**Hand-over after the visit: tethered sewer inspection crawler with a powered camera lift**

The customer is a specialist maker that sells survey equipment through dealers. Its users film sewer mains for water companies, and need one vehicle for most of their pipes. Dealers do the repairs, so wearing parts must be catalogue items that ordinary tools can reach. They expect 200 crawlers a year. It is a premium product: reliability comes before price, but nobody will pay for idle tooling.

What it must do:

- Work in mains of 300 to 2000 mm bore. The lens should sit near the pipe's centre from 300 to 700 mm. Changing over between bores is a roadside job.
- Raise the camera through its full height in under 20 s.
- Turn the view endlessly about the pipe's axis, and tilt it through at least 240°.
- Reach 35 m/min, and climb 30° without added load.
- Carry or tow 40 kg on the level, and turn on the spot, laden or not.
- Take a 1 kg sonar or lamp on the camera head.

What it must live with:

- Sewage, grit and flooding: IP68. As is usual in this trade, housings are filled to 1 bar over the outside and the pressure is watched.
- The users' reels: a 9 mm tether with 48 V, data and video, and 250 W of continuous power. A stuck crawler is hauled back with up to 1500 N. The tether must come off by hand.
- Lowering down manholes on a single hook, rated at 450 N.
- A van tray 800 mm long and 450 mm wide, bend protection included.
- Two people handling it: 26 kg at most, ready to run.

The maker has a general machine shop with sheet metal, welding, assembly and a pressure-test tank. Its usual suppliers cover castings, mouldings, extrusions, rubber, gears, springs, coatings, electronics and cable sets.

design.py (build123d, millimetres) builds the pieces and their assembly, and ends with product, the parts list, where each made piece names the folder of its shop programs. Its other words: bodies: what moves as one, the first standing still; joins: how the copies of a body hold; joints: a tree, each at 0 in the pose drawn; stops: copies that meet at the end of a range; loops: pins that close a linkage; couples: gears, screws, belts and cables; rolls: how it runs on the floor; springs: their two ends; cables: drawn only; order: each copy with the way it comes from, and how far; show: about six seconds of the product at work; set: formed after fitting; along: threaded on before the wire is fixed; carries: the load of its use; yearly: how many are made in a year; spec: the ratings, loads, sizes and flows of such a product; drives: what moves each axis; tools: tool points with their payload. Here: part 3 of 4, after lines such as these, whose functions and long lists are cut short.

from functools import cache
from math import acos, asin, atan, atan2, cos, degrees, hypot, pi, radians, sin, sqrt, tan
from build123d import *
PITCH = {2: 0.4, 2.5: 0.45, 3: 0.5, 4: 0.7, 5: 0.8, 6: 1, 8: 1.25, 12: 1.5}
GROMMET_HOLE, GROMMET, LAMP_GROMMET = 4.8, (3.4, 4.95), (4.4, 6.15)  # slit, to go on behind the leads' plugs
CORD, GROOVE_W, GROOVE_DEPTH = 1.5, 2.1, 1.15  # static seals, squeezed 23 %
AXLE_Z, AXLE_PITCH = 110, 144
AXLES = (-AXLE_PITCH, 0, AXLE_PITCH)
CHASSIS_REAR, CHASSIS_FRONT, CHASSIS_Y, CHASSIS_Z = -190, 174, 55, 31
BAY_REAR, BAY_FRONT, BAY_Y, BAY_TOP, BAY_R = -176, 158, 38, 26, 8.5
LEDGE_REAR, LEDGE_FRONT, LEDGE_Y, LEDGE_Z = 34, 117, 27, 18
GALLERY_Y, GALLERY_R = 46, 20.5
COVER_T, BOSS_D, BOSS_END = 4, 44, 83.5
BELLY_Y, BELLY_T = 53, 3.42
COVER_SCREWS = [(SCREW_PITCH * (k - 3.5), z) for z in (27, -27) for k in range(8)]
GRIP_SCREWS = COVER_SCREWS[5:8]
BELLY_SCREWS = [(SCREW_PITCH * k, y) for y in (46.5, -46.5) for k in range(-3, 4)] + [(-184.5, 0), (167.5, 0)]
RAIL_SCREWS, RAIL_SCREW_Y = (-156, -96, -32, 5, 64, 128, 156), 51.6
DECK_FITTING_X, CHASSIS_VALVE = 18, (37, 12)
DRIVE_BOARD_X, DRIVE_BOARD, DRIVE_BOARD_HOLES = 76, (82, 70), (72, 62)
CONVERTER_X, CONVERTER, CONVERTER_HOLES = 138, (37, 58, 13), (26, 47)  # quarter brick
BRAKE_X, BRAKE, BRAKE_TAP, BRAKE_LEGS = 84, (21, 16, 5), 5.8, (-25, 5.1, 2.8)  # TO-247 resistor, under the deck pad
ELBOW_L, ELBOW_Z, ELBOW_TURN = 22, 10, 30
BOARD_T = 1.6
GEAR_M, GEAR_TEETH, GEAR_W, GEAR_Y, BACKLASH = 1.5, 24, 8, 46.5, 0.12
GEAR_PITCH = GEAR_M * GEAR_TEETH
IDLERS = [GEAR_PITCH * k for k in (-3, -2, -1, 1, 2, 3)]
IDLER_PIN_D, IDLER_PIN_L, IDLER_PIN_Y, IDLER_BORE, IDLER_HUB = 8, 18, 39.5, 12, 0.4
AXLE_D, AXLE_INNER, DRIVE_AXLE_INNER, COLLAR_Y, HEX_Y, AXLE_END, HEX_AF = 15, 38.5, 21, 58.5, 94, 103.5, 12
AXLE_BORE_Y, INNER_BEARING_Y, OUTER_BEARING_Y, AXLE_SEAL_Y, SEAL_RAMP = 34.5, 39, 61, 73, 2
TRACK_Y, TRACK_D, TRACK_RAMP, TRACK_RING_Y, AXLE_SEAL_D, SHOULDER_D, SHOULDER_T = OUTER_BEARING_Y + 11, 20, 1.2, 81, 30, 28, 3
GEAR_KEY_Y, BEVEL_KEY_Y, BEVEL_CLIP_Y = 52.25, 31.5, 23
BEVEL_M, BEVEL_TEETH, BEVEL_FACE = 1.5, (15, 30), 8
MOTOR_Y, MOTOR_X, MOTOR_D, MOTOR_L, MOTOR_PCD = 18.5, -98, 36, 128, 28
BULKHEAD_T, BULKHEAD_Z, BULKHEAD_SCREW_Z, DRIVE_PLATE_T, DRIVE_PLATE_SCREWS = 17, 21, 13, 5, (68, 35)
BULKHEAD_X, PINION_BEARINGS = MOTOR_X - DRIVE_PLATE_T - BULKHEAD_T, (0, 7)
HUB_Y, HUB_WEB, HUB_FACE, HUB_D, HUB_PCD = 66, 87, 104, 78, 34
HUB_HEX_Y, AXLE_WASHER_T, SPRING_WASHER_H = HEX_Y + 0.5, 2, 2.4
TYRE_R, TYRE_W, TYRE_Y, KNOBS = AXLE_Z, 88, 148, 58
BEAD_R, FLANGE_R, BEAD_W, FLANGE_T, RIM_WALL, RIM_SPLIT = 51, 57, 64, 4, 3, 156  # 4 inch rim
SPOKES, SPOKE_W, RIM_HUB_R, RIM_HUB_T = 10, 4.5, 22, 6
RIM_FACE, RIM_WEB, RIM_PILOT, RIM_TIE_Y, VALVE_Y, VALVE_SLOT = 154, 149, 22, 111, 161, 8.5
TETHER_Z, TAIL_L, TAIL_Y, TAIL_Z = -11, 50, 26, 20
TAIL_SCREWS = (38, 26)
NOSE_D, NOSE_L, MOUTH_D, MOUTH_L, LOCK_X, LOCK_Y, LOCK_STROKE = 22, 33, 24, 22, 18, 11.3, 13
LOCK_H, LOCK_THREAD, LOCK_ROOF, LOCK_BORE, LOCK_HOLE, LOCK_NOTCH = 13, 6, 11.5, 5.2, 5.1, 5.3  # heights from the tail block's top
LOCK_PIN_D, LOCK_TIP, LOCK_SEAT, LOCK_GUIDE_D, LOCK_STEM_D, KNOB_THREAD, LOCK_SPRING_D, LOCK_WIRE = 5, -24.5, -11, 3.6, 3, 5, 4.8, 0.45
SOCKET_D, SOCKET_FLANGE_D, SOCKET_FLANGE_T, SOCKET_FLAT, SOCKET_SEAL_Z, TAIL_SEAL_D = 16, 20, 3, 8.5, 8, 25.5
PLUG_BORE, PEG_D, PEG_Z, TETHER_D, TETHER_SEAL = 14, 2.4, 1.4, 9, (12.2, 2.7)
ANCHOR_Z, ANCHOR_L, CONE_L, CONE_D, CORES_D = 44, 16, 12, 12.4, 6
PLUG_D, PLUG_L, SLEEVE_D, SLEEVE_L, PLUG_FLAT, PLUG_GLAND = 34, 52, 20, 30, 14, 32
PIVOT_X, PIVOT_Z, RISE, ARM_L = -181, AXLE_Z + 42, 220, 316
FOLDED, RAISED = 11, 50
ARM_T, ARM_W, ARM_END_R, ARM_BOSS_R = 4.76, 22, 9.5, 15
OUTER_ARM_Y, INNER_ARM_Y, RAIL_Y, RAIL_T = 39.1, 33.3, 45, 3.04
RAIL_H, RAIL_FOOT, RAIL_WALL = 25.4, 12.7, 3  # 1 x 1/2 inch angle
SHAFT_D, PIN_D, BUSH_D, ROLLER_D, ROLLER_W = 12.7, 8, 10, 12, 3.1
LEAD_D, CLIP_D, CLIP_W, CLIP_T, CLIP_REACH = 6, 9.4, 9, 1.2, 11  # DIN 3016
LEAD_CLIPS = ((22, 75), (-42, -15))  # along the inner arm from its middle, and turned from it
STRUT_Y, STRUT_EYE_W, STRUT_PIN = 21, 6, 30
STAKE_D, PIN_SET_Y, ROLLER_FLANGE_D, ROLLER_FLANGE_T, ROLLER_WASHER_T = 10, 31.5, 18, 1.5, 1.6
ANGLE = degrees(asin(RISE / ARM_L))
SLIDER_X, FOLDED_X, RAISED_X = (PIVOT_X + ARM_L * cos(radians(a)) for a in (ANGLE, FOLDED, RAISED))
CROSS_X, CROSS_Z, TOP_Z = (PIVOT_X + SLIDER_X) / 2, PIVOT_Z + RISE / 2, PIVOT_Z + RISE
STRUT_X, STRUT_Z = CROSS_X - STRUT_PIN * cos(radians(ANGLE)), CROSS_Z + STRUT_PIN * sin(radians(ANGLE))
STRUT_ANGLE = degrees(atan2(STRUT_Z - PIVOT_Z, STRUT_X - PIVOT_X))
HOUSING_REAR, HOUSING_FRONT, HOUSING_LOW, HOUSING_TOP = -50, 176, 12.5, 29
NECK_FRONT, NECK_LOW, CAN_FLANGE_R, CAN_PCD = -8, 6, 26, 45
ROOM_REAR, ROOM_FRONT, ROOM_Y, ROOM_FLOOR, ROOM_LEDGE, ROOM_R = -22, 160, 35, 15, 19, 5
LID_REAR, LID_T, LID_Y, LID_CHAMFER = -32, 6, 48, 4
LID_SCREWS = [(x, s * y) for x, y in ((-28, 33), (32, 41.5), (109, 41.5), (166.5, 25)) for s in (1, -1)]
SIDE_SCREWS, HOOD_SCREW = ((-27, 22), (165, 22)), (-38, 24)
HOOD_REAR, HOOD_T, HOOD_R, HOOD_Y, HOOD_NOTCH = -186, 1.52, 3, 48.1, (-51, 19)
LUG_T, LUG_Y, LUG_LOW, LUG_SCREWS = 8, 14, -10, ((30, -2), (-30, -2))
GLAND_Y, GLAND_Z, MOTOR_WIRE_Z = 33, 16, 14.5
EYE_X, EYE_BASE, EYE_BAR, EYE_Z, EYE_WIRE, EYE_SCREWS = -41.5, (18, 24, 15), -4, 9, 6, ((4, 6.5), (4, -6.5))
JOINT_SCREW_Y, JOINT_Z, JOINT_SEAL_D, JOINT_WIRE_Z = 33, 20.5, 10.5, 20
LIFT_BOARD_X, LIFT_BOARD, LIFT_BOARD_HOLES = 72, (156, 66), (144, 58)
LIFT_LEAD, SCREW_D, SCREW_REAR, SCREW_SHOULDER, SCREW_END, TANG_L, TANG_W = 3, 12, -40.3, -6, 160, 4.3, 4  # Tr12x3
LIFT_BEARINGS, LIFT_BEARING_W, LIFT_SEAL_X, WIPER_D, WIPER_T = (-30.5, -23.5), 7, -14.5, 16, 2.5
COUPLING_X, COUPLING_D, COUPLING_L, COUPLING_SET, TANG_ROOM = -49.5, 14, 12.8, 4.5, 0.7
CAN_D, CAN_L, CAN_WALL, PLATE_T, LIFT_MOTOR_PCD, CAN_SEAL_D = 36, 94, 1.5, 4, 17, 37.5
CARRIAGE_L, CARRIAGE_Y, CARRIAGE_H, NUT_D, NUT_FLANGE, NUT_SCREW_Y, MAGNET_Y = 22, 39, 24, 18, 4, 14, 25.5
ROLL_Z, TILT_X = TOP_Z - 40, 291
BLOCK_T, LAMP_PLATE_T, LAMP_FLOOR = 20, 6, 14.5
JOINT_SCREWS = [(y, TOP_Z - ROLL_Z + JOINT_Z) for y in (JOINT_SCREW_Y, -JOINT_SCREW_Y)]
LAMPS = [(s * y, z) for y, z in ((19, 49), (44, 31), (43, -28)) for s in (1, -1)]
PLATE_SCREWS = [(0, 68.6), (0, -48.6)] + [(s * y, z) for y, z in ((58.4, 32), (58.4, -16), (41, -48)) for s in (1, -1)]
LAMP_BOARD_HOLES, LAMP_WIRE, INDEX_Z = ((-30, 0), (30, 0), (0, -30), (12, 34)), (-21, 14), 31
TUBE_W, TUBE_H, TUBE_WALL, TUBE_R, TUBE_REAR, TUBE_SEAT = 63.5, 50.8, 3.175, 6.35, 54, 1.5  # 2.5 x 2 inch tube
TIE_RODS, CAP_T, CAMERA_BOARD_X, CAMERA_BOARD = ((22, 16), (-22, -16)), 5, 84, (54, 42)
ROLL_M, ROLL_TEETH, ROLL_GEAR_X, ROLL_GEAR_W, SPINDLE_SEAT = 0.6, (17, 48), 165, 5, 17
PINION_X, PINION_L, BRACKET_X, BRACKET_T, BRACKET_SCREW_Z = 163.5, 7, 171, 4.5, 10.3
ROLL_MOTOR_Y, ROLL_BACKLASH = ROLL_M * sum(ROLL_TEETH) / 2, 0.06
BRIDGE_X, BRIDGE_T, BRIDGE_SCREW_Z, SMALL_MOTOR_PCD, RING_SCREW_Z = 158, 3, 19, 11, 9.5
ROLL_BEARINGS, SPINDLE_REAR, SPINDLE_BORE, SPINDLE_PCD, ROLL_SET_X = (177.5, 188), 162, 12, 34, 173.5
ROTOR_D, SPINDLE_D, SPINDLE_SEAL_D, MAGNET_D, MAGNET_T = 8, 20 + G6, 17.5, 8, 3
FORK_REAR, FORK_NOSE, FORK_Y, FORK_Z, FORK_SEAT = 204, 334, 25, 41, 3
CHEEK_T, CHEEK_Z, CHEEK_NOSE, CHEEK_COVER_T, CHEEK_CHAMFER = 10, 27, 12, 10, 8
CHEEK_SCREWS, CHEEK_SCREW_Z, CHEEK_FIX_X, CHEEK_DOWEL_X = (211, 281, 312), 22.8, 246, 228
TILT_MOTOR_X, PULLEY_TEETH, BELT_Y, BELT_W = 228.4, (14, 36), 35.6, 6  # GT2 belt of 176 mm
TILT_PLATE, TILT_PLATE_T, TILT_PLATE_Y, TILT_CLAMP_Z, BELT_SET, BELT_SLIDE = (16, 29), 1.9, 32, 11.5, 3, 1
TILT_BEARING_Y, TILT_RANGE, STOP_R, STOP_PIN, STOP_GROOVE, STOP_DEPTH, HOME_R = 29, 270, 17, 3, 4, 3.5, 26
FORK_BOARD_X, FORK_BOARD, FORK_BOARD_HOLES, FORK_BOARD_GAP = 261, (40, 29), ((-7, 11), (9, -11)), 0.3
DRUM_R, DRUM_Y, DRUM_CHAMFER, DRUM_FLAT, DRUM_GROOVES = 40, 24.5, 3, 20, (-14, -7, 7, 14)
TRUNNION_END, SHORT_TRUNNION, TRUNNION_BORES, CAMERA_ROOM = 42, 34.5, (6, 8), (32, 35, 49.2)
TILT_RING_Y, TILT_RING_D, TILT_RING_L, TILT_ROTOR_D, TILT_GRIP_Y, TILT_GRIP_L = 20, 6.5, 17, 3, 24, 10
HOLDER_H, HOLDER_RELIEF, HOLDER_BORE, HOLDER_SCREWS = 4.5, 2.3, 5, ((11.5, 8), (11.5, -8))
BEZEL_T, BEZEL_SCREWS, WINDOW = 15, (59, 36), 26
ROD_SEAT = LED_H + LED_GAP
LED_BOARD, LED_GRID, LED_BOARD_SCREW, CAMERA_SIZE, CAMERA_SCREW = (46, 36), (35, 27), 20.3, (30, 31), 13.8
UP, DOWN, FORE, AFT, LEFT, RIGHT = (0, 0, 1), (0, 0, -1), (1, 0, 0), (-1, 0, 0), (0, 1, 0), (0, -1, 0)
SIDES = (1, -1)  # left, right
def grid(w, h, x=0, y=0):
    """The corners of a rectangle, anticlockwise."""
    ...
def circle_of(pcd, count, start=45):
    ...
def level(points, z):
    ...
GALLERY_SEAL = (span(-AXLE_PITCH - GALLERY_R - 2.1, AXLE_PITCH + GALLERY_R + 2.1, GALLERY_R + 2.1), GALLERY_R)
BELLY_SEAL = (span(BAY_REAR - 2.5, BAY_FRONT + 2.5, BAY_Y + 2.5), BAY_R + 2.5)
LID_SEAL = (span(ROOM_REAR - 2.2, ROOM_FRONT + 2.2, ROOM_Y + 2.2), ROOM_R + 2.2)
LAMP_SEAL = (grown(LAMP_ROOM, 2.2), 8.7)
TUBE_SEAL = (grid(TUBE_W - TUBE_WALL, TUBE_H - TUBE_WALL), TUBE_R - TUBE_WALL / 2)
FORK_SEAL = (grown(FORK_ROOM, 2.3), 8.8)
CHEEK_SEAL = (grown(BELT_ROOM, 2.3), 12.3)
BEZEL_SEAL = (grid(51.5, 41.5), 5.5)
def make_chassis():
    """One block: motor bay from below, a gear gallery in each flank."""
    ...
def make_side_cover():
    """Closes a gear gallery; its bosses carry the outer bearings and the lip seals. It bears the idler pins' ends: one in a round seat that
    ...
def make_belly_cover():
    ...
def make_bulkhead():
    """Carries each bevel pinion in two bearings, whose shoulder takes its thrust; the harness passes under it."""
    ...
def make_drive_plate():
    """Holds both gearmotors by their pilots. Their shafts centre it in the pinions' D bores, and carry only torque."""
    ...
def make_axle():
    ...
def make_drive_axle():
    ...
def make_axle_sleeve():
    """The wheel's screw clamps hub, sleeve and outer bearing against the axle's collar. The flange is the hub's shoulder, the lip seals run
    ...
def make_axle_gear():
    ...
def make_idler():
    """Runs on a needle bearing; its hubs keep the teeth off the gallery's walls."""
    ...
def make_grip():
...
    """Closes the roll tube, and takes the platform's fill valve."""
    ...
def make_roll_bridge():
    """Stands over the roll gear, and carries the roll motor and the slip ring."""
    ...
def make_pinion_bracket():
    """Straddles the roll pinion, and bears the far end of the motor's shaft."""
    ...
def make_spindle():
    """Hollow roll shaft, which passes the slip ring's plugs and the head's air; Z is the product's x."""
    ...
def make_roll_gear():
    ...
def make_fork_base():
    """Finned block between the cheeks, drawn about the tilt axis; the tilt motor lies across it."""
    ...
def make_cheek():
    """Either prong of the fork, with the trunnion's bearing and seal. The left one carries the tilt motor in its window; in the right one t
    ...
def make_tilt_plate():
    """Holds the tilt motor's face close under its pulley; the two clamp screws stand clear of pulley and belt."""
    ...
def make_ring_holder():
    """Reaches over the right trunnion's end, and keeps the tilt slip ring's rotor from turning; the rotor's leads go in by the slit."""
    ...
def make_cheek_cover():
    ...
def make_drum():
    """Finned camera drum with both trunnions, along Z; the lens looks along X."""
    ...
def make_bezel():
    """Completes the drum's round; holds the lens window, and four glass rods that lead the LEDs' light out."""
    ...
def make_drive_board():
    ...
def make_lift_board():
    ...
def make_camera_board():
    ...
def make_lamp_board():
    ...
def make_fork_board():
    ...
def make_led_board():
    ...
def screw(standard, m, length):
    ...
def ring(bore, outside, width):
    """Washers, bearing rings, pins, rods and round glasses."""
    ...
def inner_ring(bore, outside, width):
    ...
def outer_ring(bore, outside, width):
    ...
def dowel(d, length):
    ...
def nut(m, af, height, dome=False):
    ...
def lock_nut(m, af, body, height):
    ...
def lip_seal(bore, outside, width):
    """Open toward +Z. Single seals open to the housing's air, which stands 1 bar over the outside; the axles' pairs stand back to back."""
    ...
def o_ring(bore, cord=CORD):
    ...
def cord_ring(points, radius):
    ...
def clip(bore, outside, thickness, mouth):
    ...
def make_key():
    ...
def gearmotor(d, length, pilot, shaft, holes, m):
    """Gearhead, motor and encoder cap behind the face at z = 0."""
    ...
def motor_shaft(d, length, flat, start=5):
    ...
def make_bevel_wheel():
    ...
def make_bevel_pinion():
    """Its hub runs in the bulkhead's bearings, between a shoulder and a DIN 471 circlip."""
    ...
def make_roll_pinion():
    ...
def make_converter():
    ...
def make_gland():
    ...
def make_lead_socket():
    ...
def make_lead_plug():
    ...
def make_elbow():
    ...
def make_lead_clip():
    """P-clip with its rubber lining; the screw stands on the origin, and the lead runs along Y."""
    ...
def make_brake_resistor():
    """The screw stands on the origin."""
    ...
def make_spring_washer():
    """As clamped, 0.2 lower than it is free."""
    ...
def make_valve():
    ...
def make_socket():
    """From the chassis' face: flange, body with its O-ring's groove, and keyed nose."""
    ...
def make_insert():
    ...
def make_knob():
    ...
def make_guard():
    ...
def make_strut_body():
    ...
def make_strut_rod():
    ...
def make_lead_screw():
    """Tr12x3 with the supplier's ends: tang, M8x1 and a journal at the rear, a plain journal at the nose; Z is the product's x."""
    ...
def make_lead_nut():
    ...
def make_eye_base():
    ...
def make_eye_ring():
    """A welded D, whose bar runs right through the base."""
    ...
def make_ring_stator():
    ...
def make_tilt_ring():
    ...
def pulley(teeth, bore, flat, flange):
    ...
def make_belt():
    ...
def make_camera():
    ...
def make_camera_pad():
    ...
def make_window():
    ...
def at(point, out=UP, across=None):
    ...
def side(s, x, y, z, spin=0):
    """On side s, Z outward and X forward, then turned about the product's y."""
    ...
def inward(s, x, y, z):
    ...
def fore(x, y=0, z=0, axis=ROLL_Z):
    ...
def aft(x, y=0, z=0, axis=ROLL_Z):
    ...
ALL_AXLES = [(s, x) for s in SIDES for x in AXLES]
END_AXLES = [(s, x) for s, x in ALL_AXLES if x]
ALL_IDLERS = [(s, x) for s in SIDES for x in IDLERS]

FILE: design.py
PLAIN_COVER_SCREWS = [(s, x, z) for s in SIDES for x, z in COVER_SCREWS if (x, z) not in GRIP_SCREWS]
DECK_Z, BELLY_Z, PLUG_X, PLUG_Z = AXLE_Z + CHASSIS_Z, AXLE_Z - CHASSIS_Z, CHASSIS_REAR - TAIL_L, AXLE_Z + TETHER_Z
LID_Z, CAN_X, PLATE_X, NUT_X = TOP_Z + HOUSING_TOP, HOUSING_REAR - PLATE_T, HOUSING_FRONT + BLOCK_T, SLIDER_X + CARRIAGE_L / 2
SUNK = GROOVE_DEPTH / 2  # a cord's middle under its face
ROTOR_END_Y = FORK_Y + CHEEK_T + HOLDER_H
ELBOW = Pos(DECK_FITTING_X, 0, DECK_Z) * Rot(0, 0, -ELBOW_TURN)
NEAR_ARM = side(-1, CROSS_X, INNER_ARM_Y, CROSS_Z, ANGLE)
CLIPS = [NEAR_ARM * at((x, 0, 0), DOWN, (sin(radians(lean)), cos(radians(lean)), 0)) for x, lean in LEAD_CLIPS]

if __name__ == "__main__":
    drum = side(1, TILT_X, 0, ROLL_Z, -90)
    lens = drum * at((DRUM_FLAT, 0, 0), FORE, LEFT)
    plug = at((PLUG_X, 0, PLUG_Z), AFT, UP)
    motors = [at((MOTOR_X, s * MOTOR_Y, AXLE_Z), AFT, (0, -s, 0)) for s in SIDES]
    pinions = [at((-AXLE_PITCH, s * MOTOR_Y, AXLE_Z), FORE, (0, s, 0)) for s in SIDES]
    outer_arms = [side(s, CROSS_X, OUTER_ARM_Y, CROSS_Z, -ANGLE) for s in SIDES]
    arm_bushes = [p for s in SIDES for p in (side(s, PIVOT_X, OUTER_ARM_Y + ARM_T, PIVOT_Z), side(s, SLIDER_X, OUTER_ARM_Y + ARM_T, TOP_Z))]
    axle_bearings, cover_bearings = ([side(s, x, y, AXLE_Z) for s, x in ALL_AXLES] for y in (INNER_BEARING_Y, OUTER_BEARING_Y))
    pinion_bearings = [fore(BULKHEAD_X + x, s * MOTOR_Y, axis=AXLE_Z) for s in SIDES for x in PINION_BEARINGS]
    lock, roll_motor, tilt_motor = Pos(PLUG_X + LOCK_X, LOCK_Y, PLUG_Z + TAIL_Z), fore(BRIDGE_X, ROLL_MOTOR_Y), side(1, TILT_MOTOR_X, TILT_PLATE_Y, ROLL_Z)
    fork_board = side(-1, FORK_BOARD_X, FORK_Y + CHEEK_T + FORK_BOARD_GAP, ROLL_Z)
    holder, brake = side(-1, TILT_X, FORK_Y + CHEEK_T, ROLL_Z), at((BRAKE_X, 0, AXLE_Z + BAY_TOP), DOWN, FORE)
    small_motor = gearmotor(16, 47, 5.95, 3, circle_of(SMALL_MOTOR_PCD, 2, 90), 2)
    upright = lambda s, y, t, z: at((0, s * y + t * (s > 0), z), RIGHT, FORE)
    cheek_screws = lambda xs, y: [side(s, x, y, ROLL_Z + k * CHEEK_SCREW_Z) for s in SIDES for x in xs for k in SIDES]
    copies = lambda piece, places: [place * piece for place in places]

    assembly = Compound(children=[
        Pos(0, 0, AXLE_Z) * make_chassis(),  # Chassis-1
        *copies(make_side_cover(), [side(s, 0, CHASSIS_Y, AXLE_Z) for s in SIDES]),  # Side cover
        *copies(cord_ring(*GALLERY_SEAL), [side(s, 0, CHASSIS_Y - SUNK, AXLE_Z) for s in SIDES]),  # Gallery seal
        *copies(screw("ISO7380", 3, 10), [side(s, x, CHASSIS_Y + COVER_T, AXLE_Z + z) for s, x, z in PLAIN_COVER_SCREWS]),  # Cover screw
        *copies(make_grip(), [upright(s, CHASSIS_Y + COVER_T, RAIL_T, AXLE_Z) for s in SIDES]),  # Grip
        *copies(screw("ISO7380", 3, 12), [side(s, x, CHASSIS_Y + COVER_T + RAIL_T, AXLE_Z + z) for s in SIDES for x, z in GRIP_SCREWS]),  # Grip screw
        Pos(0, 0, BELLY_Z - BELLY_T) * make_belly_cover(),  # Belly cover-1
        Pos(0, 0, BELLY_Z + SUNK) * cord_ring(*BELLY_SEAL),  # Belly seal-1
        *copies(screw("ISO10642", 4, 10), [at(p, DOWN) for p in level(BELLY_SCREWS, BELLY_Z - BELLY_T)]),  # Belly screw
        fore(BULKHEAD_X, axis=AXLE_Z) * make_bulkhead(),  # Bulkhead-1
        *copies(screw("ISO10642", 4, 12), [side(s, BULKHEAD_X + BULKHEAD_T / 2, GALLERY_Y, AXLE_Z + k * BULKHEAD_SCREW_Z) for s in SIDES for k in SIDES]),  # Bulkhead screw
        fore(MOTOR_X - DRIVE_PLATE_T, axis=AXLE_Z) * make_drive_plate(),  # Drive plate-1
        *copies(screw("ISO4762", 3, 12), [fore(MOTOR_X, y, z, AXLE_Z) for y, z in grid(*DRIVE_PLATE_SCREWS)]),  # Drive plate screw
        *copies(gearmotor(MOTOR_D, MOTOR_L, 22, 8, circle_of(MOTOR_PCD, 4), 3), motors),  # Drive motor
        *copies(motor_shaft(8, 24, 0.8), motors),  # Drive motor shaft
        *copies(screw("ISO10642", 3, 10), [m * Pos(x, y, DRIVE_PLATE_T) for m in motors for x, y in circle_of(MOTOR_PCD, 4)]),  # Drive motor screw
        *copies(make_bevel_pinion(), pinions),  # Bevel pinion
        *copies(outer_ring(15, 28, 7), pinion_bearings),  # Pinion bearing
        *copies(inner_ring(15, 28, 7), pinion_bearings),  # Pinion bearing inner
        *copies(make_bevel_wheel(), [side(s, -AXLE_PITCH, MOTOR_Y, AXLE_Z) for s in SIDES]),  # Bevel wheel
        *copies(clip(14.3, 19, 1, 2), [side(s, -AXLE_PITCH, BEVEL_CLIP_Y, AXLE_Z) for s in SIDES] + [p * Pos(0, 0, 7.05) for p in pinion_bearings[1::2]]),  # Bevel circlip
        *copies(make_drive_axle(), [side(s, -AXLE_PITCH, 0, AXLE_Z) for s in SIDES]),  # Drive axle
        *copies(make_axle(), [side(s, x, 0, AXLE_Z) for s in SIDES for x in AXLES[1:]]),  # Axle
        *copies(make_key(), [side(s, x, GEAR_KEY_Y, AXLE_Z) for s, x in ALL_AXLES] + [side(s, -AXLE_PITCH, BEVEL_KEY_Y, AXLE_Z) for s in SIDES]),  # Key
        *copies(make_axle_gear(), [side(s, x, GEAR_Y, AXLE_Z) for s, x in ALL_AXLES]),  # Axle gear
        *copies(make_idler(), [side(s, x, GEAR_Y, AXLE_Z, x / GEAR_PITCH % 2 * 180 / GEAR_TEETH) for s, x in ALL_IDLERS]),  # Idler
        *copies(ring(IDLER_PIN_D + 0.04, IDLER_BORE, GEAR_W), [side(s, x, GEAR_Y, AXLE_Z) for s, x in ALL_IDLERS]),  # Idler bearing
        *copies(dowel(IDLER_PIN_D, IDLER_PIN_L), [side(s, x, IDLER_PIN_Y, AXLE_Z) for s, x in ALL_IDLERS]),  # Idler pin
        *copies(outer_ring(15, 28, 7), axle_bearings),  # Axle bearing
        *copies(inner_ring(15, 28, 7), axle_bearings),  # Axle bearing inner
        *copies(outer_ring(15, 35, 11), cover_bearings),  # Cover bearing
        *copies(inner_ring(15, 35, 11), cover_bearings),  # Cover bearing inner
        *copies(lip_seal(TRACK_D, AXLE_SEAL_D, 5), [way(s, x, AXLE_SEAL_Y + 5, AXLE_Z) for way in (inward, side) for s, x in ALL_AXLES]),  # Axle seal
        *copies(make_axle_sleeve(), [side(s, x, 0, AXLE_Z) for s, x in ALL_AXLES]),  # Axle sleeve
        *copies(o_ring(AXLE_D), [side(s, x, TRACK_RING_Y, AXLE_Z) for s, x in ALL_AXLES]),  # Sleeve seal
        brake * make_brake_resistor(),  # Brake resistor-1
        brake * Pos(0, 0, BRAKE[2]) * screw("ISO7380", 3, 10),  # Resistor screw-1
        at((DRIVE_BOARD_X, 0, AXLE_Z + LEDGE_Z), DOWN, FORE) * make_drive_board(),  # Drive board-1
        *copies(screw("ISO4762", 3, 8), [at(p, DOWN) for p in level(grid(*DRIVE_BOARD_HOLES, DRIVE_BOARD_X), AXLE_Z + LEDGE_Z - BOARD_T)]),  # Drive board screw
        at((CONVERTER_X, 0, AXLE_Z + LEDGE_Z), DOWN, FORE) * make_converter(),  # Converter-1
        *copies(screw("ISO4762", 3, 20), [at(p, DOWN) for p in level(grid(*CONVERTER_HOLES, CONVERTER_X), AXLE_Z + LEDGE_Z - CONVERTER[2])]),  # Converter screw
        ELBOW * make_elbow(),  # Deck elbow-1

        *copies(make_valve(), [aft(CHASSIS_REAR, *CHASSIS_VALVE, AXLE_Z), aft(TUBE_REAR - CAP_T)]),  # Fill valve
        aft(CHASSIS_REAR, axis=PLUG_Z) * make_tail_block(),  # Tail block-1
        aft(CHASSIS_REAR - SUNK, axis=PLUG_Z) * o_ring(TAIL_SEAL_D - CORD),  # Tail seal-1
        *copies(screw("ISO4762", 5, 50), [aft(PLUG_X + 8, y, z, PLUG_Z) for y, z in grid(*TAIL_SCREWS)]),  # Tail screw
        plug * Pos(0, 0, -TAIL_L) * make_socket(),  # Tether socket-1
        plug * Pos(0, 0, SOCKET_SEAL_Z - TAIL_L) * o_ring(13.5),  # Socket seal-1
        plug * make_tether_plug(),  # Tether plug-1
        plug * Pos(0, 0, -NOSE_L) * make_insert(),  # Plug insert-1
        plug * Pos(0, 0, -27.65) * o_ring(18, 2),  # Plug seal-1
        plug * Pos(0, 0, ANCHOR_Z) * make_anchor_sleeve(),  # Anchor sleeve-1
        plug * Pos(0, 0, ANCHOR_Z) * make_anchor_wedge(),  # Anchor wedge-1
        plug * Pos(0, 0, ANCHOR_Z + ANCHOR_L + TETHER_SEAL[1] / 2) * o_ring(TETHER_D, 2),  # Tether seal-1
        plug * Pos(0, 0, PLUG_L + SLEEVE_L) * make_guard(),  # Bend guard-1
        lock * make_lock_body(),  # Lock body-1
        lock * make_lock_pin(),  # Lock pin-1
        lock * Pos(0, 0, LOCK_SEAT) * make_lock_spring(),  # Lock spring-1
        lock * Pos(0, 0, LOCK_H) * make_knob(),  # Locking knob-1
        plug * at((PLUG_FLAT, 0, PLUG_GLAND), FORE) * make_lead_socket(),  # Lead socket-1
        plug * at((PLUG_FLAT, 0, PLUG_GLAND), FORE) * make_lead_plug(),  # Lead plug-1
        *copies(make_gland(), [aft(HOUSING_REAR, s * GLAND_Y, GLAND_Z, TOP_Z) for s in SIDES]),  # Gland
        *copies(make_wheel_hub(), [side(s, x, 0, AXLE_Z) for s, x in ALL_AXLES]),  # Wheel hub
        *copies(make_small_tyre(), [side(s, x, HUB_Y + 1, AXLE_Z) for s, x in ALL_AXLES]),  # Small tyre
        *copies(ring(8.4, 24, AXLE_WASHER_T), [side(s, x, HUB_FACE, AXLE_Z) for s, x in ALL_AXLES]),  # Axle washer
        *copies(make_spring_washer(), [side(s, x, HUB_FACE + AXLE_WASHER_T, AXLE_Z) for s, x in ALL_AXLES]),  # Axle spring washer
        *copies(screw("ISO7380", 8, 16), [side(s, x, HUB_FACE + AXLE_WASHER_T + SPRING_WASHER_H, AXLE_Z) for s, x in ALL_AXLES]),  # Axle screw
        *copies(make_extender(), [side(s, x, 0, AXLE_Z) for s, x in END_AXLES]),  # Extender
        *copies(make_inner_rim(), [side(s, x, 0, AXLE_Z) for s, x in END_AXLES]),  # Inner rim
        *copies(make_outer_rim(), [side(s, x, 0, AXLE_Z) for s, x in END_AXLES]),  # Outer rim
        *copies(make_tyre(), [side(s, x, TYRE_Y, AXLE_Z) for s, x in END_AXLES]),  # Tyre
        *copies(screw("ISO4762", 5, 70), [side(s, x + u, RIM_SPLIT + RIM_HUB_T, AXLE_Z + v) for s, x in END_AXLES for u, v in circle_of(HUB_PCD, 4)]),  # Rim screw
        *copies(screw("ISO4762", 4, 50), [inward(s, x + u, RIM_TIE_Y, AXLE_Z + v) for s, x in END_AXLES for u, v in circle_of(HUB_PCD, 4, 0)]),  # Rim tie screw
        Pos(0, 0, DECK_Z) * make_left_rail(),  # Left rail-1
        Pos(0, 0, DECK_Z) * make_right_rail(),  # Right rail-1
        *copies(screw("ISO10642", 3, 8), [Pos(x, s * RAIL_SCREW_Y, DECK_Z + RAIL_WALL) for s in SIDES for x in RAIL_SCREWS]),  # Rail screw
        side(1, PIVOT_X, 0, PIVOT_Z) * make_base_shaft(),  # Base shaft-1
        side(1, PIVOT_X, 0, TOP_Z) * make_top_shaft(),  # Top shaft-1
        *copies(screw("ISO7380", 5, 12), [side(s, PIVOT_X, RAIL_Y + t, z) for t, z in ((RAIL_WALL, PIVOT_Z), (RAIL_T, TOP_Z)) for s in SIDES]),  # Pivot screw
        *copies(make_outer_arm(), outer_arms),  # Outer arm
        *copies(make_inner_arm(), [side(s, CROSS_X, INNER_ARM_Y, CROSS_Z, ANGLE) for s in SIDES]),  # Inner arm
        *copies(make_lead_clip(), CLIPS),  # Lead clip
        *copies(screw("ISO7380", 4, 6), [place * Pos(0, 0, CLIP_T) for place in CLIPS]),  # Clip screw
        *copies(make_arm_bush(), arm_bushes),  # Arm bush
        *copies(make_centre_bush(), [inward(s, CROSS_X, OUTER_ARM_Y, CROSS_Z) for s in SIDES]),  # Centre bush
        *copies(make_long_bush(), [side(s, PIVOT_X, INNER_ARM_Y + ARM_T, TOP_Z) for s in SIDES]),  # Long bush
        *copies(make_centre_pin(), [side(s, CROSS_X, 0, CROSS_Z) for s in SIDES]),  # Centre pin
        *copies(lock_nut(8, 13, 6.8, 9.5), [inward(s, CROSS_X, INNER_ARM_Y, CROSS_Z) for s in SIDES]),  # Centre nut
        *copies(make_roller_stud(), [side(s, SLIDER_X, INNER_ARM_Y + ARM_T, PIVOT_Z) for s in SIDES]),  # Roller stud
        *copies(make_strut_stud(), [inward(s, STRUT_X, INNER_ARM_Y, STRUT_Z) for s in SIDES]),  # Strut stud
        *copies(make_roller(), [side(s, SLIDER_X, RAIL_Y, TOP_Z) for s in SIDES]),  # Roller
        *copies(make_flanged_roller(), [side(s, SLIDER_X, RAIL_Y, PIVOT_Z) for s in SIDES]),  # Flanged roller
        *copies(ring(8.4, 15, ROLLER_WASHER_T), [side(s, SLIDER_X, RAIL_Y + ROLLER_W + 0.05, PIVOT_Z) for s in SIDES]),  # Roller washer
        *copies(clip(6, 12, 0.7, 5.3), [side(s, SLIDER_X, RAIL_Y + ROLLER_W + ROLLER_WASHER_T + 0.15, PIVOT_Z, 90) for s in SIDES] + [inward(s, STRUT_X, STRUT_Y - 0.15, STRUT_Z) for s in SIDES]),  # Stud clip
        *copies(make_strut_body(), [side(s, PIVOT_X, STRUT_Y, PIVOT_Z, -STRUT_ANGLE) for s in SIDES]),  # Strut body
        *copies(make_strut_rod(), [side(s, STRUT_X, STRUT_Y, STRUT_Z, -STRUT_ANGLE) for s in SIDES]),  # Strut rod
        *copies(make_strut_sleeve(), [side(s, PIVOT_X, 0, PIVOT_Z) for s in SIDES]),  # Strut sleeve
        Pos(SLIDER_X, 0, TOP_Z) * make_carriage(),  # Carriage-1
        *copies(make_carriage_pin(), [side(s, SLIDER_X, 0, TOP_Z) for s in SIDES]),  # Carriage pin
        *copies(screw("ISO4026", 4, 6), [aft(SLIDER_X - 9.3, s * PIN_SET_Y, axis=TOP_Z) for s in SIDES]),  # Carriage set screw
        *copies(ring(5.5, 18, 2), [side(s, SLIDER_X, RAIL_Y + ROLLER_W + 0.2, TOP_Z) for s in SIDES]),  # Carriage washer
        *copies(screw("ISO7380", 5, 10), [side(s, SLIDER_X, RAIL_Y + ROLLER_W + 2.2, TOP_Z) for s in SIDES]),  # Carriage screw
        Pos(SLIDER_X, MAGNET_Y, TOP_Z + CARRIAGE_H / 2 - 3) * ring(0, 6, 3),  # Limit magnet-1
        fore(0, axis=TOP_Z) * make_lead_screw(),  # Lift screw-1
        fore(NUT_X, axis=TOP_Z) * make_lead_nut(),  # Lift nut-1
        *copies(ring(SCREW_D, WIPER_D + 0.2, WIPER_T), [fore(x, axis=TOP_Z) for x in (NUT_X - CARRIAGE_L, NUT_X + NUT_FLANGE - WIPER_T)]),  # Nut wiper
        *copies(screw("ISO7380", 4, 12), [fore(NUT_X + NUT_FLANGE, s * NUT_SCREW_Y, axis=TOP_Z) for s in SIDES]),  # Nut screw
        *copies(outer_ring(8, 22, LIFT_BEARING_W), [fore(x, axis=TOP_Z) for x in LIFT_BEARINGS]),  # Lift bearing
        *copies(inner_ring(8, 22, LIFT_BEARING_W), [fore(x, axis=TOP_Z) for x in LIFT_BEARINGS]),  # Lift bearing inner
        fore(HOUSING_REAR, axis=TOP_Z) * make_thrust_sleeve(),  # Thrust sleeve-1
        fore(LIFT_BEARINGS[1] + LIFT_BEARING_W, axis=TOP_Z) * make_seal_collar(),  # Seal collar-1
        aft(LIFT_SEAL_X + 5, axis=TOP_Z) * lip_seal(SCREW_D, 19, 5),  # Lift seal-1
        aft(LIFT_BEARINGS[0], axis=TOP_Z) * nut(8, 13, 5),  # Thrust nut-1
        fore(COUPLING_X, axis=TOP_Z) * make_coupling(),  # Coupling-1
        at((COUPLING_X + COUPLING_SET, 6.5, TOP_Z), LEFT) * screw("ISO4026", 4, 5),  # Coupling screw-1
        aft(HOUSING_FRONT, axis=TOP_Z) * make_end_bush(),  # End bush-1
        Pos(0, 0, TOP_Z) * make_housing(),  # Housing-1
        *copies(make_upper_rail(), [upright(s, RAIL_Y, RAIL_T, TOP_Z) for s in SIDES]),  # Upper rail
        *copies(screw("ISO7380", 4, 8), [side(s, x, RAIL_Y + RAIL_T, TOP_Z + z) for s in SIDES for x, z in SIDE_SCREWS]),  # Side screw
        Pos(0, 0, LID_Z) * make_lid(),  # Lid-1
        Pos(0, 0, LID_Z - SUNK) * cord_ring(*LID_SEAL),  # Lid seal-1
        *copies(screw("ISO7380", 3, 10), [Pos(p) for p in level(LID_SCREWS, LID_Z + LID_T - 1.5)]),  # Lid screw
        Pos(0, 0, TOP_Z) * make_hood(),  # Hood-1
        *copies(screw("ISO7380", 3, 10), [side(s, HOOD_SCREW[0], HOOD_Y + HOOD_T, TOP_Z + HOOD_SCREW[1]) for s in SIDES]),  # Hood screw
        Pos(EYE_X, 0, LID_Z) * make_eye_base(),  # Eye base-1
        Pos(EYE_X + EYE_BAR, 0, LID_Z + EYE_Z) * make_eye_ring(),  # Eye ring-1
        *copies(screw("ISO4762", 4, 20), [Pos(EYE_X + x, y, LID_Z + EYE_BASE[2] - 4) for x, y in EYE_SCREWS]),  # Eye screw
        Pos(LIFT_BOARD_X, 0, TOP_Z + ROOM_LEDGE) * make_lift_board(),  # Lift board-1
        *copies(screw("ISO4762", 2, 5), [Pos(p) for p in level(grid(*LIFT_BOARD_HOLES, LIFT_BOARD_X), TOP_Z + ROOM_LEDGE + BOARD_T)]),  # Lift board screw
        aft(HOUSING_REAR, axis=TOP_Z) * make_motor_plate(),  # Motor plate-1
        aft(HOUSING_REAR, 0, MOTOR_WIRE_Z, TOP_Z) * ring(*GROMMET, PLATE_T),  # Plate grommet-1
        aft(CAN_X, axis=TOP_Z) * make_motor_can(),  # Motor can-1
        *copies(o_ring(CAN_SEAL_D - CORD), [aft(x + SUNK, axis=TOP_Z) for x in (HOUSING_REAR, CAN_X)]),  # Can seal
        *copies(screw("ISO4762", 3, 16), [aft(CAN_X - PLATE_T, y, z, TOP_Z) for y, z in circle_of(CAN_PCD, 4)]),  # Can screw
        fore(CAN_X, axis=TOP_Z) * gearmotor(25, 82, 9.95, 4, circle_of(LIFT_MOTOR_PCD, 2, 0), 2.5),  # Lift motor-1
        fore(CAN_X, axis=TOP_Z) * motor_shaft(4, 13, 0.5),  # Lift motor shaft-1
        *copies(screw("ISO10642", 2.5, 8), [fore(HOUSING_REAR, y, z, TOP_Z) for y, z in circle_of(LIFT_MOTOR_PCD, 2, 0)]),  # Lift motor screw
        fore(HOUSING_FRONT) * make_lamp_block(),  # Lamp block-1
        fore(HOUSING_FRONT + SUNK, 0, JOINT_WIRE_Z, TOP_Z) * o_ring(JOINT_SEAL_D - CORD),  # Joint seal-1
        *copies(screw("ISO4762", 4, 30), [fore(PLATE_X + LAMP_PLATE_T - 4, y, z) for y, z in JOINT_SCREWS]),  # Joint screw
        *copies(screw("ISO4762", 5, 16), [aft(HOUSING_FRONT - LUG_T, y, z, TOP_Z) for y, z in LUG_SCREWS]),  # Lug screw
        fore(HOUSING_FRONT + TUBE_SEAT, *LAMP_WIRE) * ring(*LAMP_GROMMET, 5),  # Lamp grommet-1
        fore(PLATE_X) * make_lamp_plate(),  # Lamp plate-1
        fore(PLATE_X - SUNK) * cord_ring(*LAMP_SEAL),  # Lamp seal-1
        *copies(screw("ISO4762", 2.5, 10), [fore(PLATE_X + LAMP_PLATE_T - 2, y, z) for y, z in PLATE_SCREWS]),  # Plate screw
        *copies(ring(0, 14, 2), [fore(PLATE_X + LAMP_PLATE_T - 4, y, z) for y, z in LAMPS]),  # Lamp glass
        fore(HOUSING_FRONT + LAMP_FLOOR) * make_lamp_board(),  # Lamp board-1
        *copies(screw("ISO4762", 2.5, 6), [fore(HOUSING_FRONT + LAMP_FLOOR + BOARD_T, y, z) for y, z in LAMP_BOARD_HOLES]),  # Lamp board screw
        fore(TUBE_REAR) * make_roll_tube(),  # Roll tube-1
        fore(TUBE_REAR) * make_end_cap(),  # End cap-1
        *copies(cord_ring(*TUBE_SEAL), [fore(HOUSING_FRONT + TUBE_SEAT + SUNK), fore(TUBE_REAR - SUNK)]),  # Tube seal
        *copies(screw("ROD", 4, 140), [aft(HOUSING_FRONT + TUBE_SEAT + 6.9 - 140, y, z) for y, z in TIE_RODS]),  # Tie rod
        *copies(ring(4.3, 9, 0.8), [aft(TUBE_REAR - CAP_T, y, z) for y, z in TIE_RODS]),  # Sealing washer
        *copies(nut(4, 7, 3.2, dome=True), [aft(TUBE_REAR - CAP_T - 0.8, y, z) for y, z in TIE_RODS]),  # Dome nut
        fore(CAMERA_BOARD_X) * make_camera_board(),  # Camera board-1
        *copies(nut(4, 7, 3.2), [fore(CAMERA_BOARD_X + BOARD_T, y, z) for y, z in TIE_RODS] + [aft(CAMERA_BOARD_X, y, z) for y, z in TIE_RODS]),  # Board nut
        fore(BRIDGE_X) * make_roll_bridge(),  # Roll bridge-1
        *copies(screw("ISO4762", 3, 25), [aft(BRIDGE_X, 0, s * BRIDGE_SCREW_Z) for s in SIDES]),  # Bridge screw
        roll_motor * small_motor,  # Roll motor-1
        roll_motor * motor_shaft(3, 16.5, 0.5),  # Roll motor shaft-1
        *copies(screw("ISO4762", 2, 6), [roll_motor * Pos(x, y, BRIDGE_T) for x, y in circle_of(SMALL_MOTOR_PCD, 2, 90)]),  # Roll motor screw
        fore(PINION_X, ROLL_MOTOR_Y) * make_roll_pinion(),  # Roll pinion-1
        fore(BRIDGE_X + BRIDGE_T, ROLL_MOTOR_Y) * make_pinion_bracket(),  # Pinion bracket-1
        fore(BRACKET_X, ROLL_MOTOR_Y) * outer_ring(3, 10, 4),  # Bracket bearing-1
        fore(BRACKET_X, ROLL_MOTOR_Y) * inner_ring(3, 10, 4),  # Bracket bearing inner-1
        *copies(screw("ISO4762", 2, 8), [aft(BRIDGE_X, ROLL_MOTOR_Y, s * BRACKET_SCREW_Z) for s in SIDES]),  # Bracket screw
        fore(ROLL_GEAR_X) * make_roll_gear(),  # Roll gear-1
        at((ROLL_SET_X, SPINDLE_SEAT / 2 + 3.2, ROLL_Z), LEFT) * screw("ISO4026", 3, 4),  # Roll set screw-1
        fore(ROLL_GEAR_X - 1.05) * clip(16.2, 21, 1, 2),  # Roll circlip-1
        fore(BRIDGE_X) * make_ring_stator(),  # Slip ring-1
        fore(BRIDGE_X - 11.9) * ring(0, ROTOR_D, 26),  # Slip ring rotor-1
        fore(SPINDLE_REAR + 1) * clip(ROTOR_D - 0.1, SPINDLE_BORE + 0.15, 8, 2.5),  # Rotor sleeve-1
        *copies(screw("ISO4762", 2, 4), [aft(BRIDGE_X - 1, 0, s * RING_SCREW_Z) for s in SIDES]),  # Slip ring screw
        *copies(outer_ring(20, 32, 7), [fore(x) for x in ROLL_BEARINGS]),  # Roll bearing
        *copies(inner_ring(20, 32, 7), [fore(x) for x in ROLL_BEARINGS]),  # Roll bearing inner
        aft(PLATE_X + LAMP_PLATE_T) * lip_seal(22, 32, 5),  # Roll seal-1
        fore(0) * make_spindle(),  # Spindle-1
        fore(FORK_REAR + FORK_SEAT + SUNK) * o_ring(SPINDLE_SEAL_D - CORD),  # Spindle seal-1
        *copies(screw("ISO10642", 3, 10), [aft(FORK_REAR + FORK_SEAT - 4, y, z) for y, z in circle_of(SPINDLE_PCD, 4)]),  # Spindle screw
        Pos(TILT_X, 0, ROLL_Z) * make_fork_base(),  # Fork base-1
        *copies(ring(0, MAGNET_D, MAGNET_T), [fore(FORK_REAR + 0.3, 0, INDEX_Z), drum * Pos(-HOME_R, 0, 0.3 - DRUM_Y)]),  # Home magnet
        *copies(cord_ring(*FORK_SEAL), [side(s, TILT_X, FORK_Y - SUNK, ROLL_Z) for s in SIDES]),  # Fork seal
        *copies(dowel(3, 12), cheek_screws([CHEEK_DOWEL_X], FORK_Y - 7)),  # Cheek dowel
        *copies(make_cheek(), [side(s, TILT_X, FORK_Y, ROLL_Z) for s in SIDES]),  # Cheek
        fork_board * make_fork_board(),  # Fork board-1
        *copies(ring(2.2, 5, FORK_BOARD_GAP), [fork_board * Pos(p) for p in level(FORK_BOARD_HOLES, -FORK_BOARD_GAP)]),  # Fork board washer
        *copies(screw("ISO4762", 2, 6), [fork_board * Pos(p) for p in level(FORK_BOARD_HOLES, BOARD_T)]),  # Fork board screw
        *copies(screw("ISO10642", 3, 16), cheek_screws([CHEEK_FIX_X], FORK_Y + CHEEK_T)),  # Cheek screw
        *copies(cord_ring(*CHEEK_SEAL), [side(s, TILT_X, FORK_Y + CHEEK_T - SUNK, ROLL_Z) for s in SIDES]),  # Cheek seal
        *copies(make_cheek_cover(), [side(s, TILT_X, FORK_Y + CHEEK_T, ROLL_Z) for s in SIDES]),  # Cheek cover
        *copies(screw("ISO4762", 3, 20), cheek_screws(CHEEK_SCREWS[:1], FORK_Y + CHEEK_T + 3.5)),  # Long cheek cover screw
        *copies(screw("ISO4762", 3, 12), cheek_screws(CHEEK_SCREWS[1:], FORK_Y + CHEEK_T + 3.5)),  # Cheek cover screw
        *copies(outer_ring(12, 21, 5), [side(s, TILT_X, TILT_BEARING_Y, ROLL_Z) for s in SIDES]),  # Tilt bearing
        *copies(inner_ring(12, 21, 5), [side(s, TILT_X, TILT_BEARING_Y, ROLL_Z) for s in SIDES]),  # Tilt bearing inner
        *copies(lip_seal(14, 21, 3), [side(s, TILT_X, FORK_Y, ROLL_Z) for s in SIDES]),  # Tilt seal
        tilt_motor * make_tilt_plate(),  # Tilt plate-1
        *copies(screw("ISO4762", 2.5, 8), [tilt_motor * Pos(0, k * TILT_CLAMP_Z, TILT_PLATE_T) for k in SIDES]),  # Tilt clamp screw
        tilt_motor * small_motor,  # Tilt motor-1
        tilt_motor * motor_shaft(3, 10.5, 0.5, 2),  # Tilt motor shaft-1
        *copies(screw("ISO10642", 2, 5), [tilt_motor * Pos(x, y, TILT_PLATE_T) for x, y in circle_of(SMALL_MOTOR_PCD, 2, 90)]),  # Tilt motor screw
        side(1, TILT_MOTOR_X, BELT_Y, ROLL_Z) * pulley(PULLEY_TEETH[0], 3.04, 1.02, 1.6),  # Motor pulley-1
        drum * Pos(0, 0, BELT_Y) * pulley(PULLEY_TEETH[1], 12.04, 5.22, 0),  # Drum pulley-1
        side(1, TILT_X, BELT_Y, ROLL_Z) * make_belt(),  # Tilt belt-1
        drum * make_drum(),  # Drum-1
        drum * Pos(-STOP_R, 0, DRUM_Y - 4.5) * dowel(STOP_PIN, 8),  # Stop pin-1
        side(-1, TILT_X, TILT_GRIP_Y, ROLL_Z) * clip(TILT_RING_D - 0.1, TRUNNION_BORES[1] + 0.15, TILT_GRIP_L, 1.5),  # Trunnion grommet-1
        side(-1, TILT_X, TILT_RING_Y, ROLL_Z) * make_tilt_ring(),  # Tilt slip ring-1
        inward(-1, TILT_X, ROTOR_END_Y, ROLL_Z) * ring(0, TILT_ROTOR_D, 8.4),  # Tilt slip ring rotor-1
        holder * Pos(0, 0, HOLDER_RELIEF) * clip(TILT_ROTOR_D - 0.1, HOLDER_BORE + 0.15, HOLDER_H - HOLDER_RELIEF, 0.8),  # Tilt rotor sleeve-1
        holder * make_ring_holder(),  # Ring holder-1
        *copies(screw("ISO4762", 2, 8), [holder * Pos(p) for p in level(HOLDER_SCREWS, HOLDER_H)]),  # Holder screw
        lens * make_bezel(),  # Bezel-1
        lens * Pos(0, 0, -SUNK) * cord_ring(*BEZEL_SEAL),  # Bezel seal-1
        *copies(screw("ISO4762", 2.5, 8), [lens * Pos(p) for p in level(grid(*BEZEL_SCREWS), 2.5)]),  # Bezel screw
        lens * Pos(0, 0, BEZEL_T - 3) * make_window(),  # Lens window-1
        lens * Pos(0, 0, BEZEL_T - 6) * ring(16, 21.9, 3),  # Lens gasket-1
        *copies(ring(0, 7, 10), [lens * Pos(p) for p in level(grid(*LED_GRID), ROD_SEAT)]),  # LED glass
        lens * Pos(0, 0, -BOARD_T) * make_led_board(),  # LED board-1
        *copies(screw("ISO4762", 2, 6), [lens * Pos(s * LED_BOARD_SCREW, 0, 0) for s in SIDES]),  # LED board screw
        lens * Pos(0, 0, -BOARD_T) * make_camera(),  # Zoom camera-1
        lens * Pos(0, 0, -CAMERA_ROOM[2]) * make_camera_pad(),  # Camera pad-1
        *copies(screw("ISO4762", 2, 5), [lens * Pos(0, s * CAMERA_SCREW, 0) for s in SIDES]),  # Camera screw
    ])


# ---------------------------------------------------------------- product
def named(piece, *numbers):
    return [f"{piece}-{n}" for n in numbers]


def run(piece, count, first=1):
    return named(piece, *range(first, first + count))


def half(piece, s, count=1):
    """The copies on side s, of a piece that has count on each side."""
    return run(piece, count, 1 + count * (s < 0))


def put(copies, way=None, travel=0):
    step = {"put": [copies] if isinstance(copies, str) else copies}
    return step | ({"from": way, "travel": travel} if travel else {"path": way} if way else {})


def bearing(piece, n):
    return [f"{piece}-{n}", f"{piece} inner-{n}"]


def group(name, *steps):
    return {"group": name, "steps": list(steps)}


def cable(d, finish, *runs):
    """runs: a body's name, then the points that it carries."""
    stops = [(body, Vector(p)) for body, *points in runs for p in points]
    ways = [(stops[min(k + 1, len(stops) - 1)][1] - stops[max(k - 1, 0)][1]).normalized() for k in range(len(stops))]
    return {"d": d, "finish": finish, "through": [[body, [round(v, 1) for v in p], [round(v, 2) for v in way]] for (body, p), way in zip(stops, ways)]}


def made(material, finish, *names):
    return {name: {"folder": name.lower().replace(" ", "_"), "material": material, "finish": finish} for name in names}


def bought(name, finish=None, material=None, grams=None, **more):
    return {"bought": name, **{k: v for k, v in dict(finish=finish, material=material, grams=grams).items() if v}, **more}


def thread(male, d, start, end, pitch=None):
    return {"male": male, "d": d, "pitch": pitch or PITCH[d], "from": start, "to": end}


def face_threads(points, m):
    return [thread(False, m, [x, y, 0], [x, y, -2.4 * m]) for x, y in points]


def rubber(name):
    return bought(name, "black rubber", "rubber NBR")


ALUMINIUM, STAINLESS = "aluminium 6061-T6", "stainless steel 304"
DRIVE_MOTOR = "DC gear motor 36 mm 24 V 60 W, 36:1, with encoder"
LIFT_MOTOR = "DC gear motor 25 mm 24 V 20 W, 43:1, with encoder"
ROLL_MOTOR, TILT_MOTOR = (f"DC gear motor 16 mm 12 V 2 W, 370:1, ball-bearing gearhead, shaft 3 x {length}, with encoder" for length in (15, 9))
LEAD_SCREW, STRUT = "lead screw Tr12x3, ends machined for 8 mm bearings, with flanged bronze nut", "gas spring 6/15, 40 mm stroke, 150 N"
SLIP_RING, EYE = "capsule slip ring 12.5 mm, 12 ways, 2 A", "folding lifting eye, welded D ring 6 x 36, 100 kg"
TILT_RING, THRUST_BEARING = "miniature capsule slip ring 6.5 mm, 12 ways, 1 A", "angular contact ball bearing 708A, 8x22x7"

SCREWS = {
    "ISO7380 M3x10": ["Cover screw", "Lid screw", "Hood screw", "Resistor screw"], "ISO7380 M3x12": ["Grip screw"], "ISO7380 M4x6": ["Clip screw"], "ISO7380 M4x8": ["Side screw"],
    "ISO7380 M4x12": ["Nut screw"], "ISO7380 M5x10": ["Carriage screw"], "ISO7380 M5x12": ["Pivot screw"], "ISO7380 M8x16": ["Axle screw"],
    "ISO10642 M2x5": ["Tilt motor screw"], "ISO10642 M2.5x8": ["Lift motor screw"], "ISO10642 M3x8": ["Rail screw"], "ISO10642 M3x10": ["Spindle screw", "Drive motor screw"],
    "ISO10642 M3x16": ["Cheek screw"], "ISO10642 M4x10": ["Belly screw"], "ISO10642 M4x12": ["Bulkhead screw"],
    "ISO4762 M2x4": ["Slip ring screw"], "ISO4762 M2x5": ["Lift board screw", "Camera screw"], "ISO4762 M2x6": ["Roll motor screw", "LED board screw", "Fork board screw"], "ISO4762 M2x8": ["Bracket screw", "Holder screw"],
    "ISO4762 M2.5x6": ["Lamp board screw"], "ISO4762 M2.5x8": ["Bezel screw", "Tilt clamp screw"], "ISO4762 M2.5x10": ["Plate screw"], "ISO4762 M3x8": ["Drive board screw"],
    "ISO4762 M3x12": ["Drive plate screw", "Cheek cover screw"], "ISO4762 M3x16": ["Can screw"], "ISO4762 M3x20": ["Converter screw", "Long cheek cover screw"],
    "ISO4762 M3x25": ["Bridge screw"], "ISO4762 M4x20": ["Eye screw"], "ISO4762 M4x30": ["Joint screw"], "ISO4762 M4x50": ["Rim tie screw"], "ISO4762 M5x16": ["Lug screw"],
    "ISO4762 M5x50": ["Tail screw"], "ISO4762 M5x70": ["Rim screw"],
    "ISO4026 M3x4": ["Roll set screw"], "ISO4026 M4x5": ["Coupling screw"], "ISO4026 M4x6": ["Carriage set screw"],
    "ROD M4x140": ["Tie rod"], "ISO4032 M4": ["Board nut"], "DIN1587 M4": ["Dome nut"],
    "ISO7040 M8": ["Centre nut"], "ISO2338 3x8": ["Stop pin"], "ISO2338 3x12": ["Cheek dowel"],
}
BEARINGS = {"Axle bearing": 6902, "Cover bearing": 6202, "Pinion bearing": 6902, "Roll bearing": 6804, "Bracket bearing": 623, "Tilt bearing": 6801}

HAND = {1: "left", -1: "right"}
PLAIN = len(PLAIN_COVER_SCREWS) // 2
axle_name = lambda s, x: f"{HAND[s]} {('rear', 'middle', 'front')[AXLES.index(x)]} axle"
idler_name = lambda s, x: f"{HAND[s]} idler {IDLERS.index(x) + 1}"
STUBS = ["Drive axle-1", "Axle-1", "Axle-2", "Drive axle-2", "Axle-3", "Axle-4"]
TRAIN = {(s, x): (axle_name(s, x), f"Axle gear-{n}") for n, (s, x) in enumerate(ALL_AXLES, 1)} | {(s, x): (idler_name(s, x), f"Idler-{n}") for n, (s, x) in enumerate(ALL_IDLERS, 1)}

bodies, joints, couples, joins, order = {"chassis": []}, [], [], [], [put("Chassis-1")]


def hinge(name, on, point, axis, **more):
    joints.append({"name": name, "type": "hinge", "on": on, "moves": more.pop("moves", name), "at": point, "axis": axis, **more})


# Every screw and set screw goes in with medium thread locker; the wheels' M8 screws take 10 N m, and their conical washers keep that 6 kN as the faces bed in.
# Each axle's inner bearing is pressed onto it behind the gear, and slides into the chassis with it.
# The covers' and the roll's bearings are pressed into their housings and slide onto their shafts: the wheel's screw clamps the first, shoulder and gear shut in the second.
# Axles and gear trains
for s in SIDES:
    order.append(put(half("Idler pin", s, 6), (0, s, 0), 20))
for n, (s, x) in enumerate(ALL_AXLES, 1):
    name, out, stub = axle_name(s, x), (0, s, 0), STUBS[n - 1]
    bodies[name] = [stub, *(f"{p}-{n}" for p in ("Axle bearing inner", "Cover bearing inner", "Key", "Axle gear", "Axle sleeve", "Sleeve seal", "Wheel hub", "Small tyre", "Axle washer", "Axle spring washer", "Axle screw"))]
    hinge(name, "chassis", (x, s * GEAR_Y, AXLE_Z), LEFT)
    joins += [[f"Cover bearing-{n}", *half("Side cover", s), "press"], [f"Small tyre-{n}", f"Wheel hub-{n}", "overmould"],
              *([seal, *half("Side cover", s), "press"] for seal in named("Axle seal", n, n + 6)), [f"Axle bearing inner-{n}", stub, "press"]]
    order += [group(name, put(stub), put(f"Key-{n}", FORE, 8), put(f"Axle gear-{n}", (0, -s, 0), 42), put(bearing("Axle bearing", n), (0, -s, 0), 30)), put("@" + name, out, 40)]
pinions, motors = [], []
for n, s in enumerate(SIDES, 1):
    bodies[axle_name(s, -AXLE_PITCH)] += [f"Bevel wheel-{n}", f"Key-{n + 6}", f"Bevel circlip-{n}"]
    name = f"{HAND[s]} motor"
    bodies[name] = [f"Drive motor shaft-{n}", f"Bevel pinion-{n}", f"Bevel circlip-{n + 2}", *half("Pinion bearing inner", s, 2)]
    hinge(name, "chassis", (MOTOR_X, s * MOTOR_Y, AXLE_Z), FORE)
    joins += [*([outer, "Bulkhead-1", "press"] for outer in half("Pinion bearing", s, 2)), *([inner, f"Bevel pinion-{n}", "press"] for inner in half("Pinion bearing inner", s, 2))]
    couples.append({"follows": name, "drive": axle_name(s, -AXLE_PITCH), "ratio": -s * BEVEL_TEETH[1] / BEVEL_TEETH[0], "between": [f"Bevel pinion-{n}", f"Bevel wheel-{n}"]})
    train = [TRAIN[s, GEAR_PITCH * k] for k in range(-4, 5)]
    couples += [{"follows": b, "drive": a, "ratio": -1, "between": [gear_b, gear_a]} for (a, gear_a), (b, gear_b) in zip(train, train[1:])]
    order += [put(f"Key-{n + 6}", [(7, 0, 0), (0, 0, -50)]), put(f"Bevel wheel-{n}", [(0, -19 * s, 0), (0, 0, -60)]), put(f"Bevel circlip-{n}", [(0, -5 * s, 0), (0, 0, -50)])]
    pinions += [*(put(bearing("Pinion bearing", k), AFT, 18) for k in (2 * n, 2 * n - 1)), put(f"Bevel pinion-{n}", AFT, 20), put(f"Bevel circlip-{n + 2}", FORE, 6)]
    motors += [put([f"Drive motor-{n}", f"Drive motor shaft-{n}"], FORE, 30), put(half("Drive motor screw", s, 4), AFT, 15)]
order += [group("motors", put("Drive plate-1"), *motors), group("drive", put("Bulkhead-1"), *pinions, put("@motors", FORE, 25), put(run("Drive plate screw", 4), FORE, 15)),
          put("@drive", [(10, 0, 0), (0, 0, -60)]), *(put(half("Bulkhead screw", s, 2), (0, s, 0), 25) for s in SIDES)]
for n, (s, x) in enumerate(ALL_IDLERS, 1):
    name = idler_name(s, x)
    bodies[name] = [f"Idler-{n}", f"Idler bearing-{n}"]
    hinge(name, "chassis", (x, s * GEAR_Y, AXLE_Z), LEFT)
    joins += [[f"Idler bearing-{n}", f"Idler-{n}", "press"], [f"Idler pin-{n}", "Chassis-1", "press"]]
    order += [group(name, put(f"Idler-{n}"), put(f"Idler bearing-{n}", (0, s, 0), 12)), put("@" + name, (0, s, 0), 15)]
for s in SIDES:  # the lip seals follow the cover, and the sleeves go in through them, ramp first
    out, first, name = (0, s, 0), 1 + 3 * (s < 0), f"{HAND[s]} cover"
    order += [put(half("Gallery seal", s), out, 55),
              group(name, put(half("Side cover", s)), *(put(bearing("Cover bearing", n), (0, -s, 0), 20) for n in range(first, first + 3))),
              put("@" + name, out, 55), put(half("Cover screw", s, PLAIN), out, 15), put(run("Axle seal", 3, first), out, 35), put(run("Axle seal", 3, first + 6), out, 30),
              put(half("Grip", s), out, 30), put(half("Grip screw", s, 3), out, 15)]
    for n in range(first, first + 3):
        order += [group(f"sleeve {n}", put(f"Axle sleeve-{n}"), put(f"Sleeve seal-{n}", out, 10)), put(f"@sleeve {n}", out, 35)]

# Electrics of the chassis, belly and tail
on_lock = lambda z: (PLUG_X + LOCK_X, LOCK_Y, PLUG_Z + TAIL_Z + z)
bodies["tether lock"] = ["Lock pin-1", "Locking knob-1"]
joints.append({"name": "tether lock", "type": "slide", "on": "chassis", "moves": "tether lock", "at": on_lock(0), "axis": UP, "range": [0, LOCK_STROKE]})
joins += [["Plug insert-1", "Tether plug-1", "glue"], ["Anchor sleeve-1", "Tether plug-1", "glue"], ["Anchor wedge-1", "Anchor sleeve-1", "glue"], ["Bend guard-1", "Tether plug-1", "press"]]
order += [put("Deck elbow-1", UP, 10), put("Fill valve-1", AFT, 12), put("Converter-1", DOWN, 55), put(run("Converter screw", 4), DOWN, 60),
          put("Brake resistor-1", DOWN, 62), put("Resistor screw-1", DOWN, 65), put("Drive board-1", DOWN, 55), put(run("Drive board screw", 4), DOWN, 60),
          put("Belly seal-1", DOWN, 10), put("Belly cover-1", DOWN, 10), put(run("Belly screw", len(BELLY_SCREWS)), DOWN, 15),
          group("socket", put("Tether socket-1"), put("Socket seal-1", AFT, 18)),
          group("tail", put("Tail block-1"), put("@socket", FORE, 25), put("Tail seal-1", FORE, 5)), put("@tail", AFT, 10), put(run("Tail screw", 4), AFT, 60)]

# Scissor
bodies |= {"outer arms": run("Outer arm", 2) + run("Arm bush", 4) + run("Centre bush", 2), "carriage": ["Carriage-1", "Lift nut-1", "Limit magnet-1"], "inner arms": run("Stud clip", 4),
           "lift screw": ["Lift screw-1", "Seal collar-1", "Thrust nut-1", "Coupling-1", "Coupling screw-1", "Lift motor shaft-1", *run("Lift bearing inner", 2)]}
for piece in ("Inner arm", "Long bush", "Centre pin", "Centre nut", "Roller stud", "Flanged roller", "Roller washer", "Strut stud", "Lead clip", "Clip screw"):
    bodies["inner arms"] += run(piece, 2)
for piece in ("Carriage pin", "Carriage set screw", "Roller", "Carriage washer", "Carriage screw", "Nut screw", "Nut wiper"):
    bodies["carriage"] += run(piece, 2)
hinge("outer arms", "chassis", (PIVOT_X, 0, PIVOT_Z), RIGHT, range=[FOLDED - ANGLE, RAISED - ANGLE])
hinge("inner arms", "outer arms", (CROSS_X, 0, CROSS_Z), LEFT, range=[2 * (FOLDED - ANGLE), 2 * (RAISED - ANGLE)])
hinge("platform", "inner arms", (PIVOT_X, 0, TOP_Z), RIGHT, range=[FOLDED - ANGLE, RAISED - ANGLE])
joints.append({"name": "lift", "type": "slide", "on": "platform", "moves": "carriage", "at": (SLIDER_X, 0, TOP_Z), "axis": AFT, "range": [SLIDER_X - FOLDED_X, SLIDER_X - RAISED_X]})
hinge("lift screw", "platform", (LIFT_BEARINGS[1], 0, TOP_Z), FORE)
couples.append({"follows": "lift screw", "drive": "lift", "ratio": 360 / LIFT_LEAD, "between": ["Lift screw-1", "Lift nut-1"], "unit": True})
loops = [{"between": ["outer arms", "carriage"], "at": (SLIDER_X, 0, TOP_Z), "axis": LEFT},
         {"between": ["chassis", "inner arms"], "type": "slot", "at": (SLIDER_X, 0, PIVOT_Z), "axis": LEFT, "along": FORE}]
scissor = []
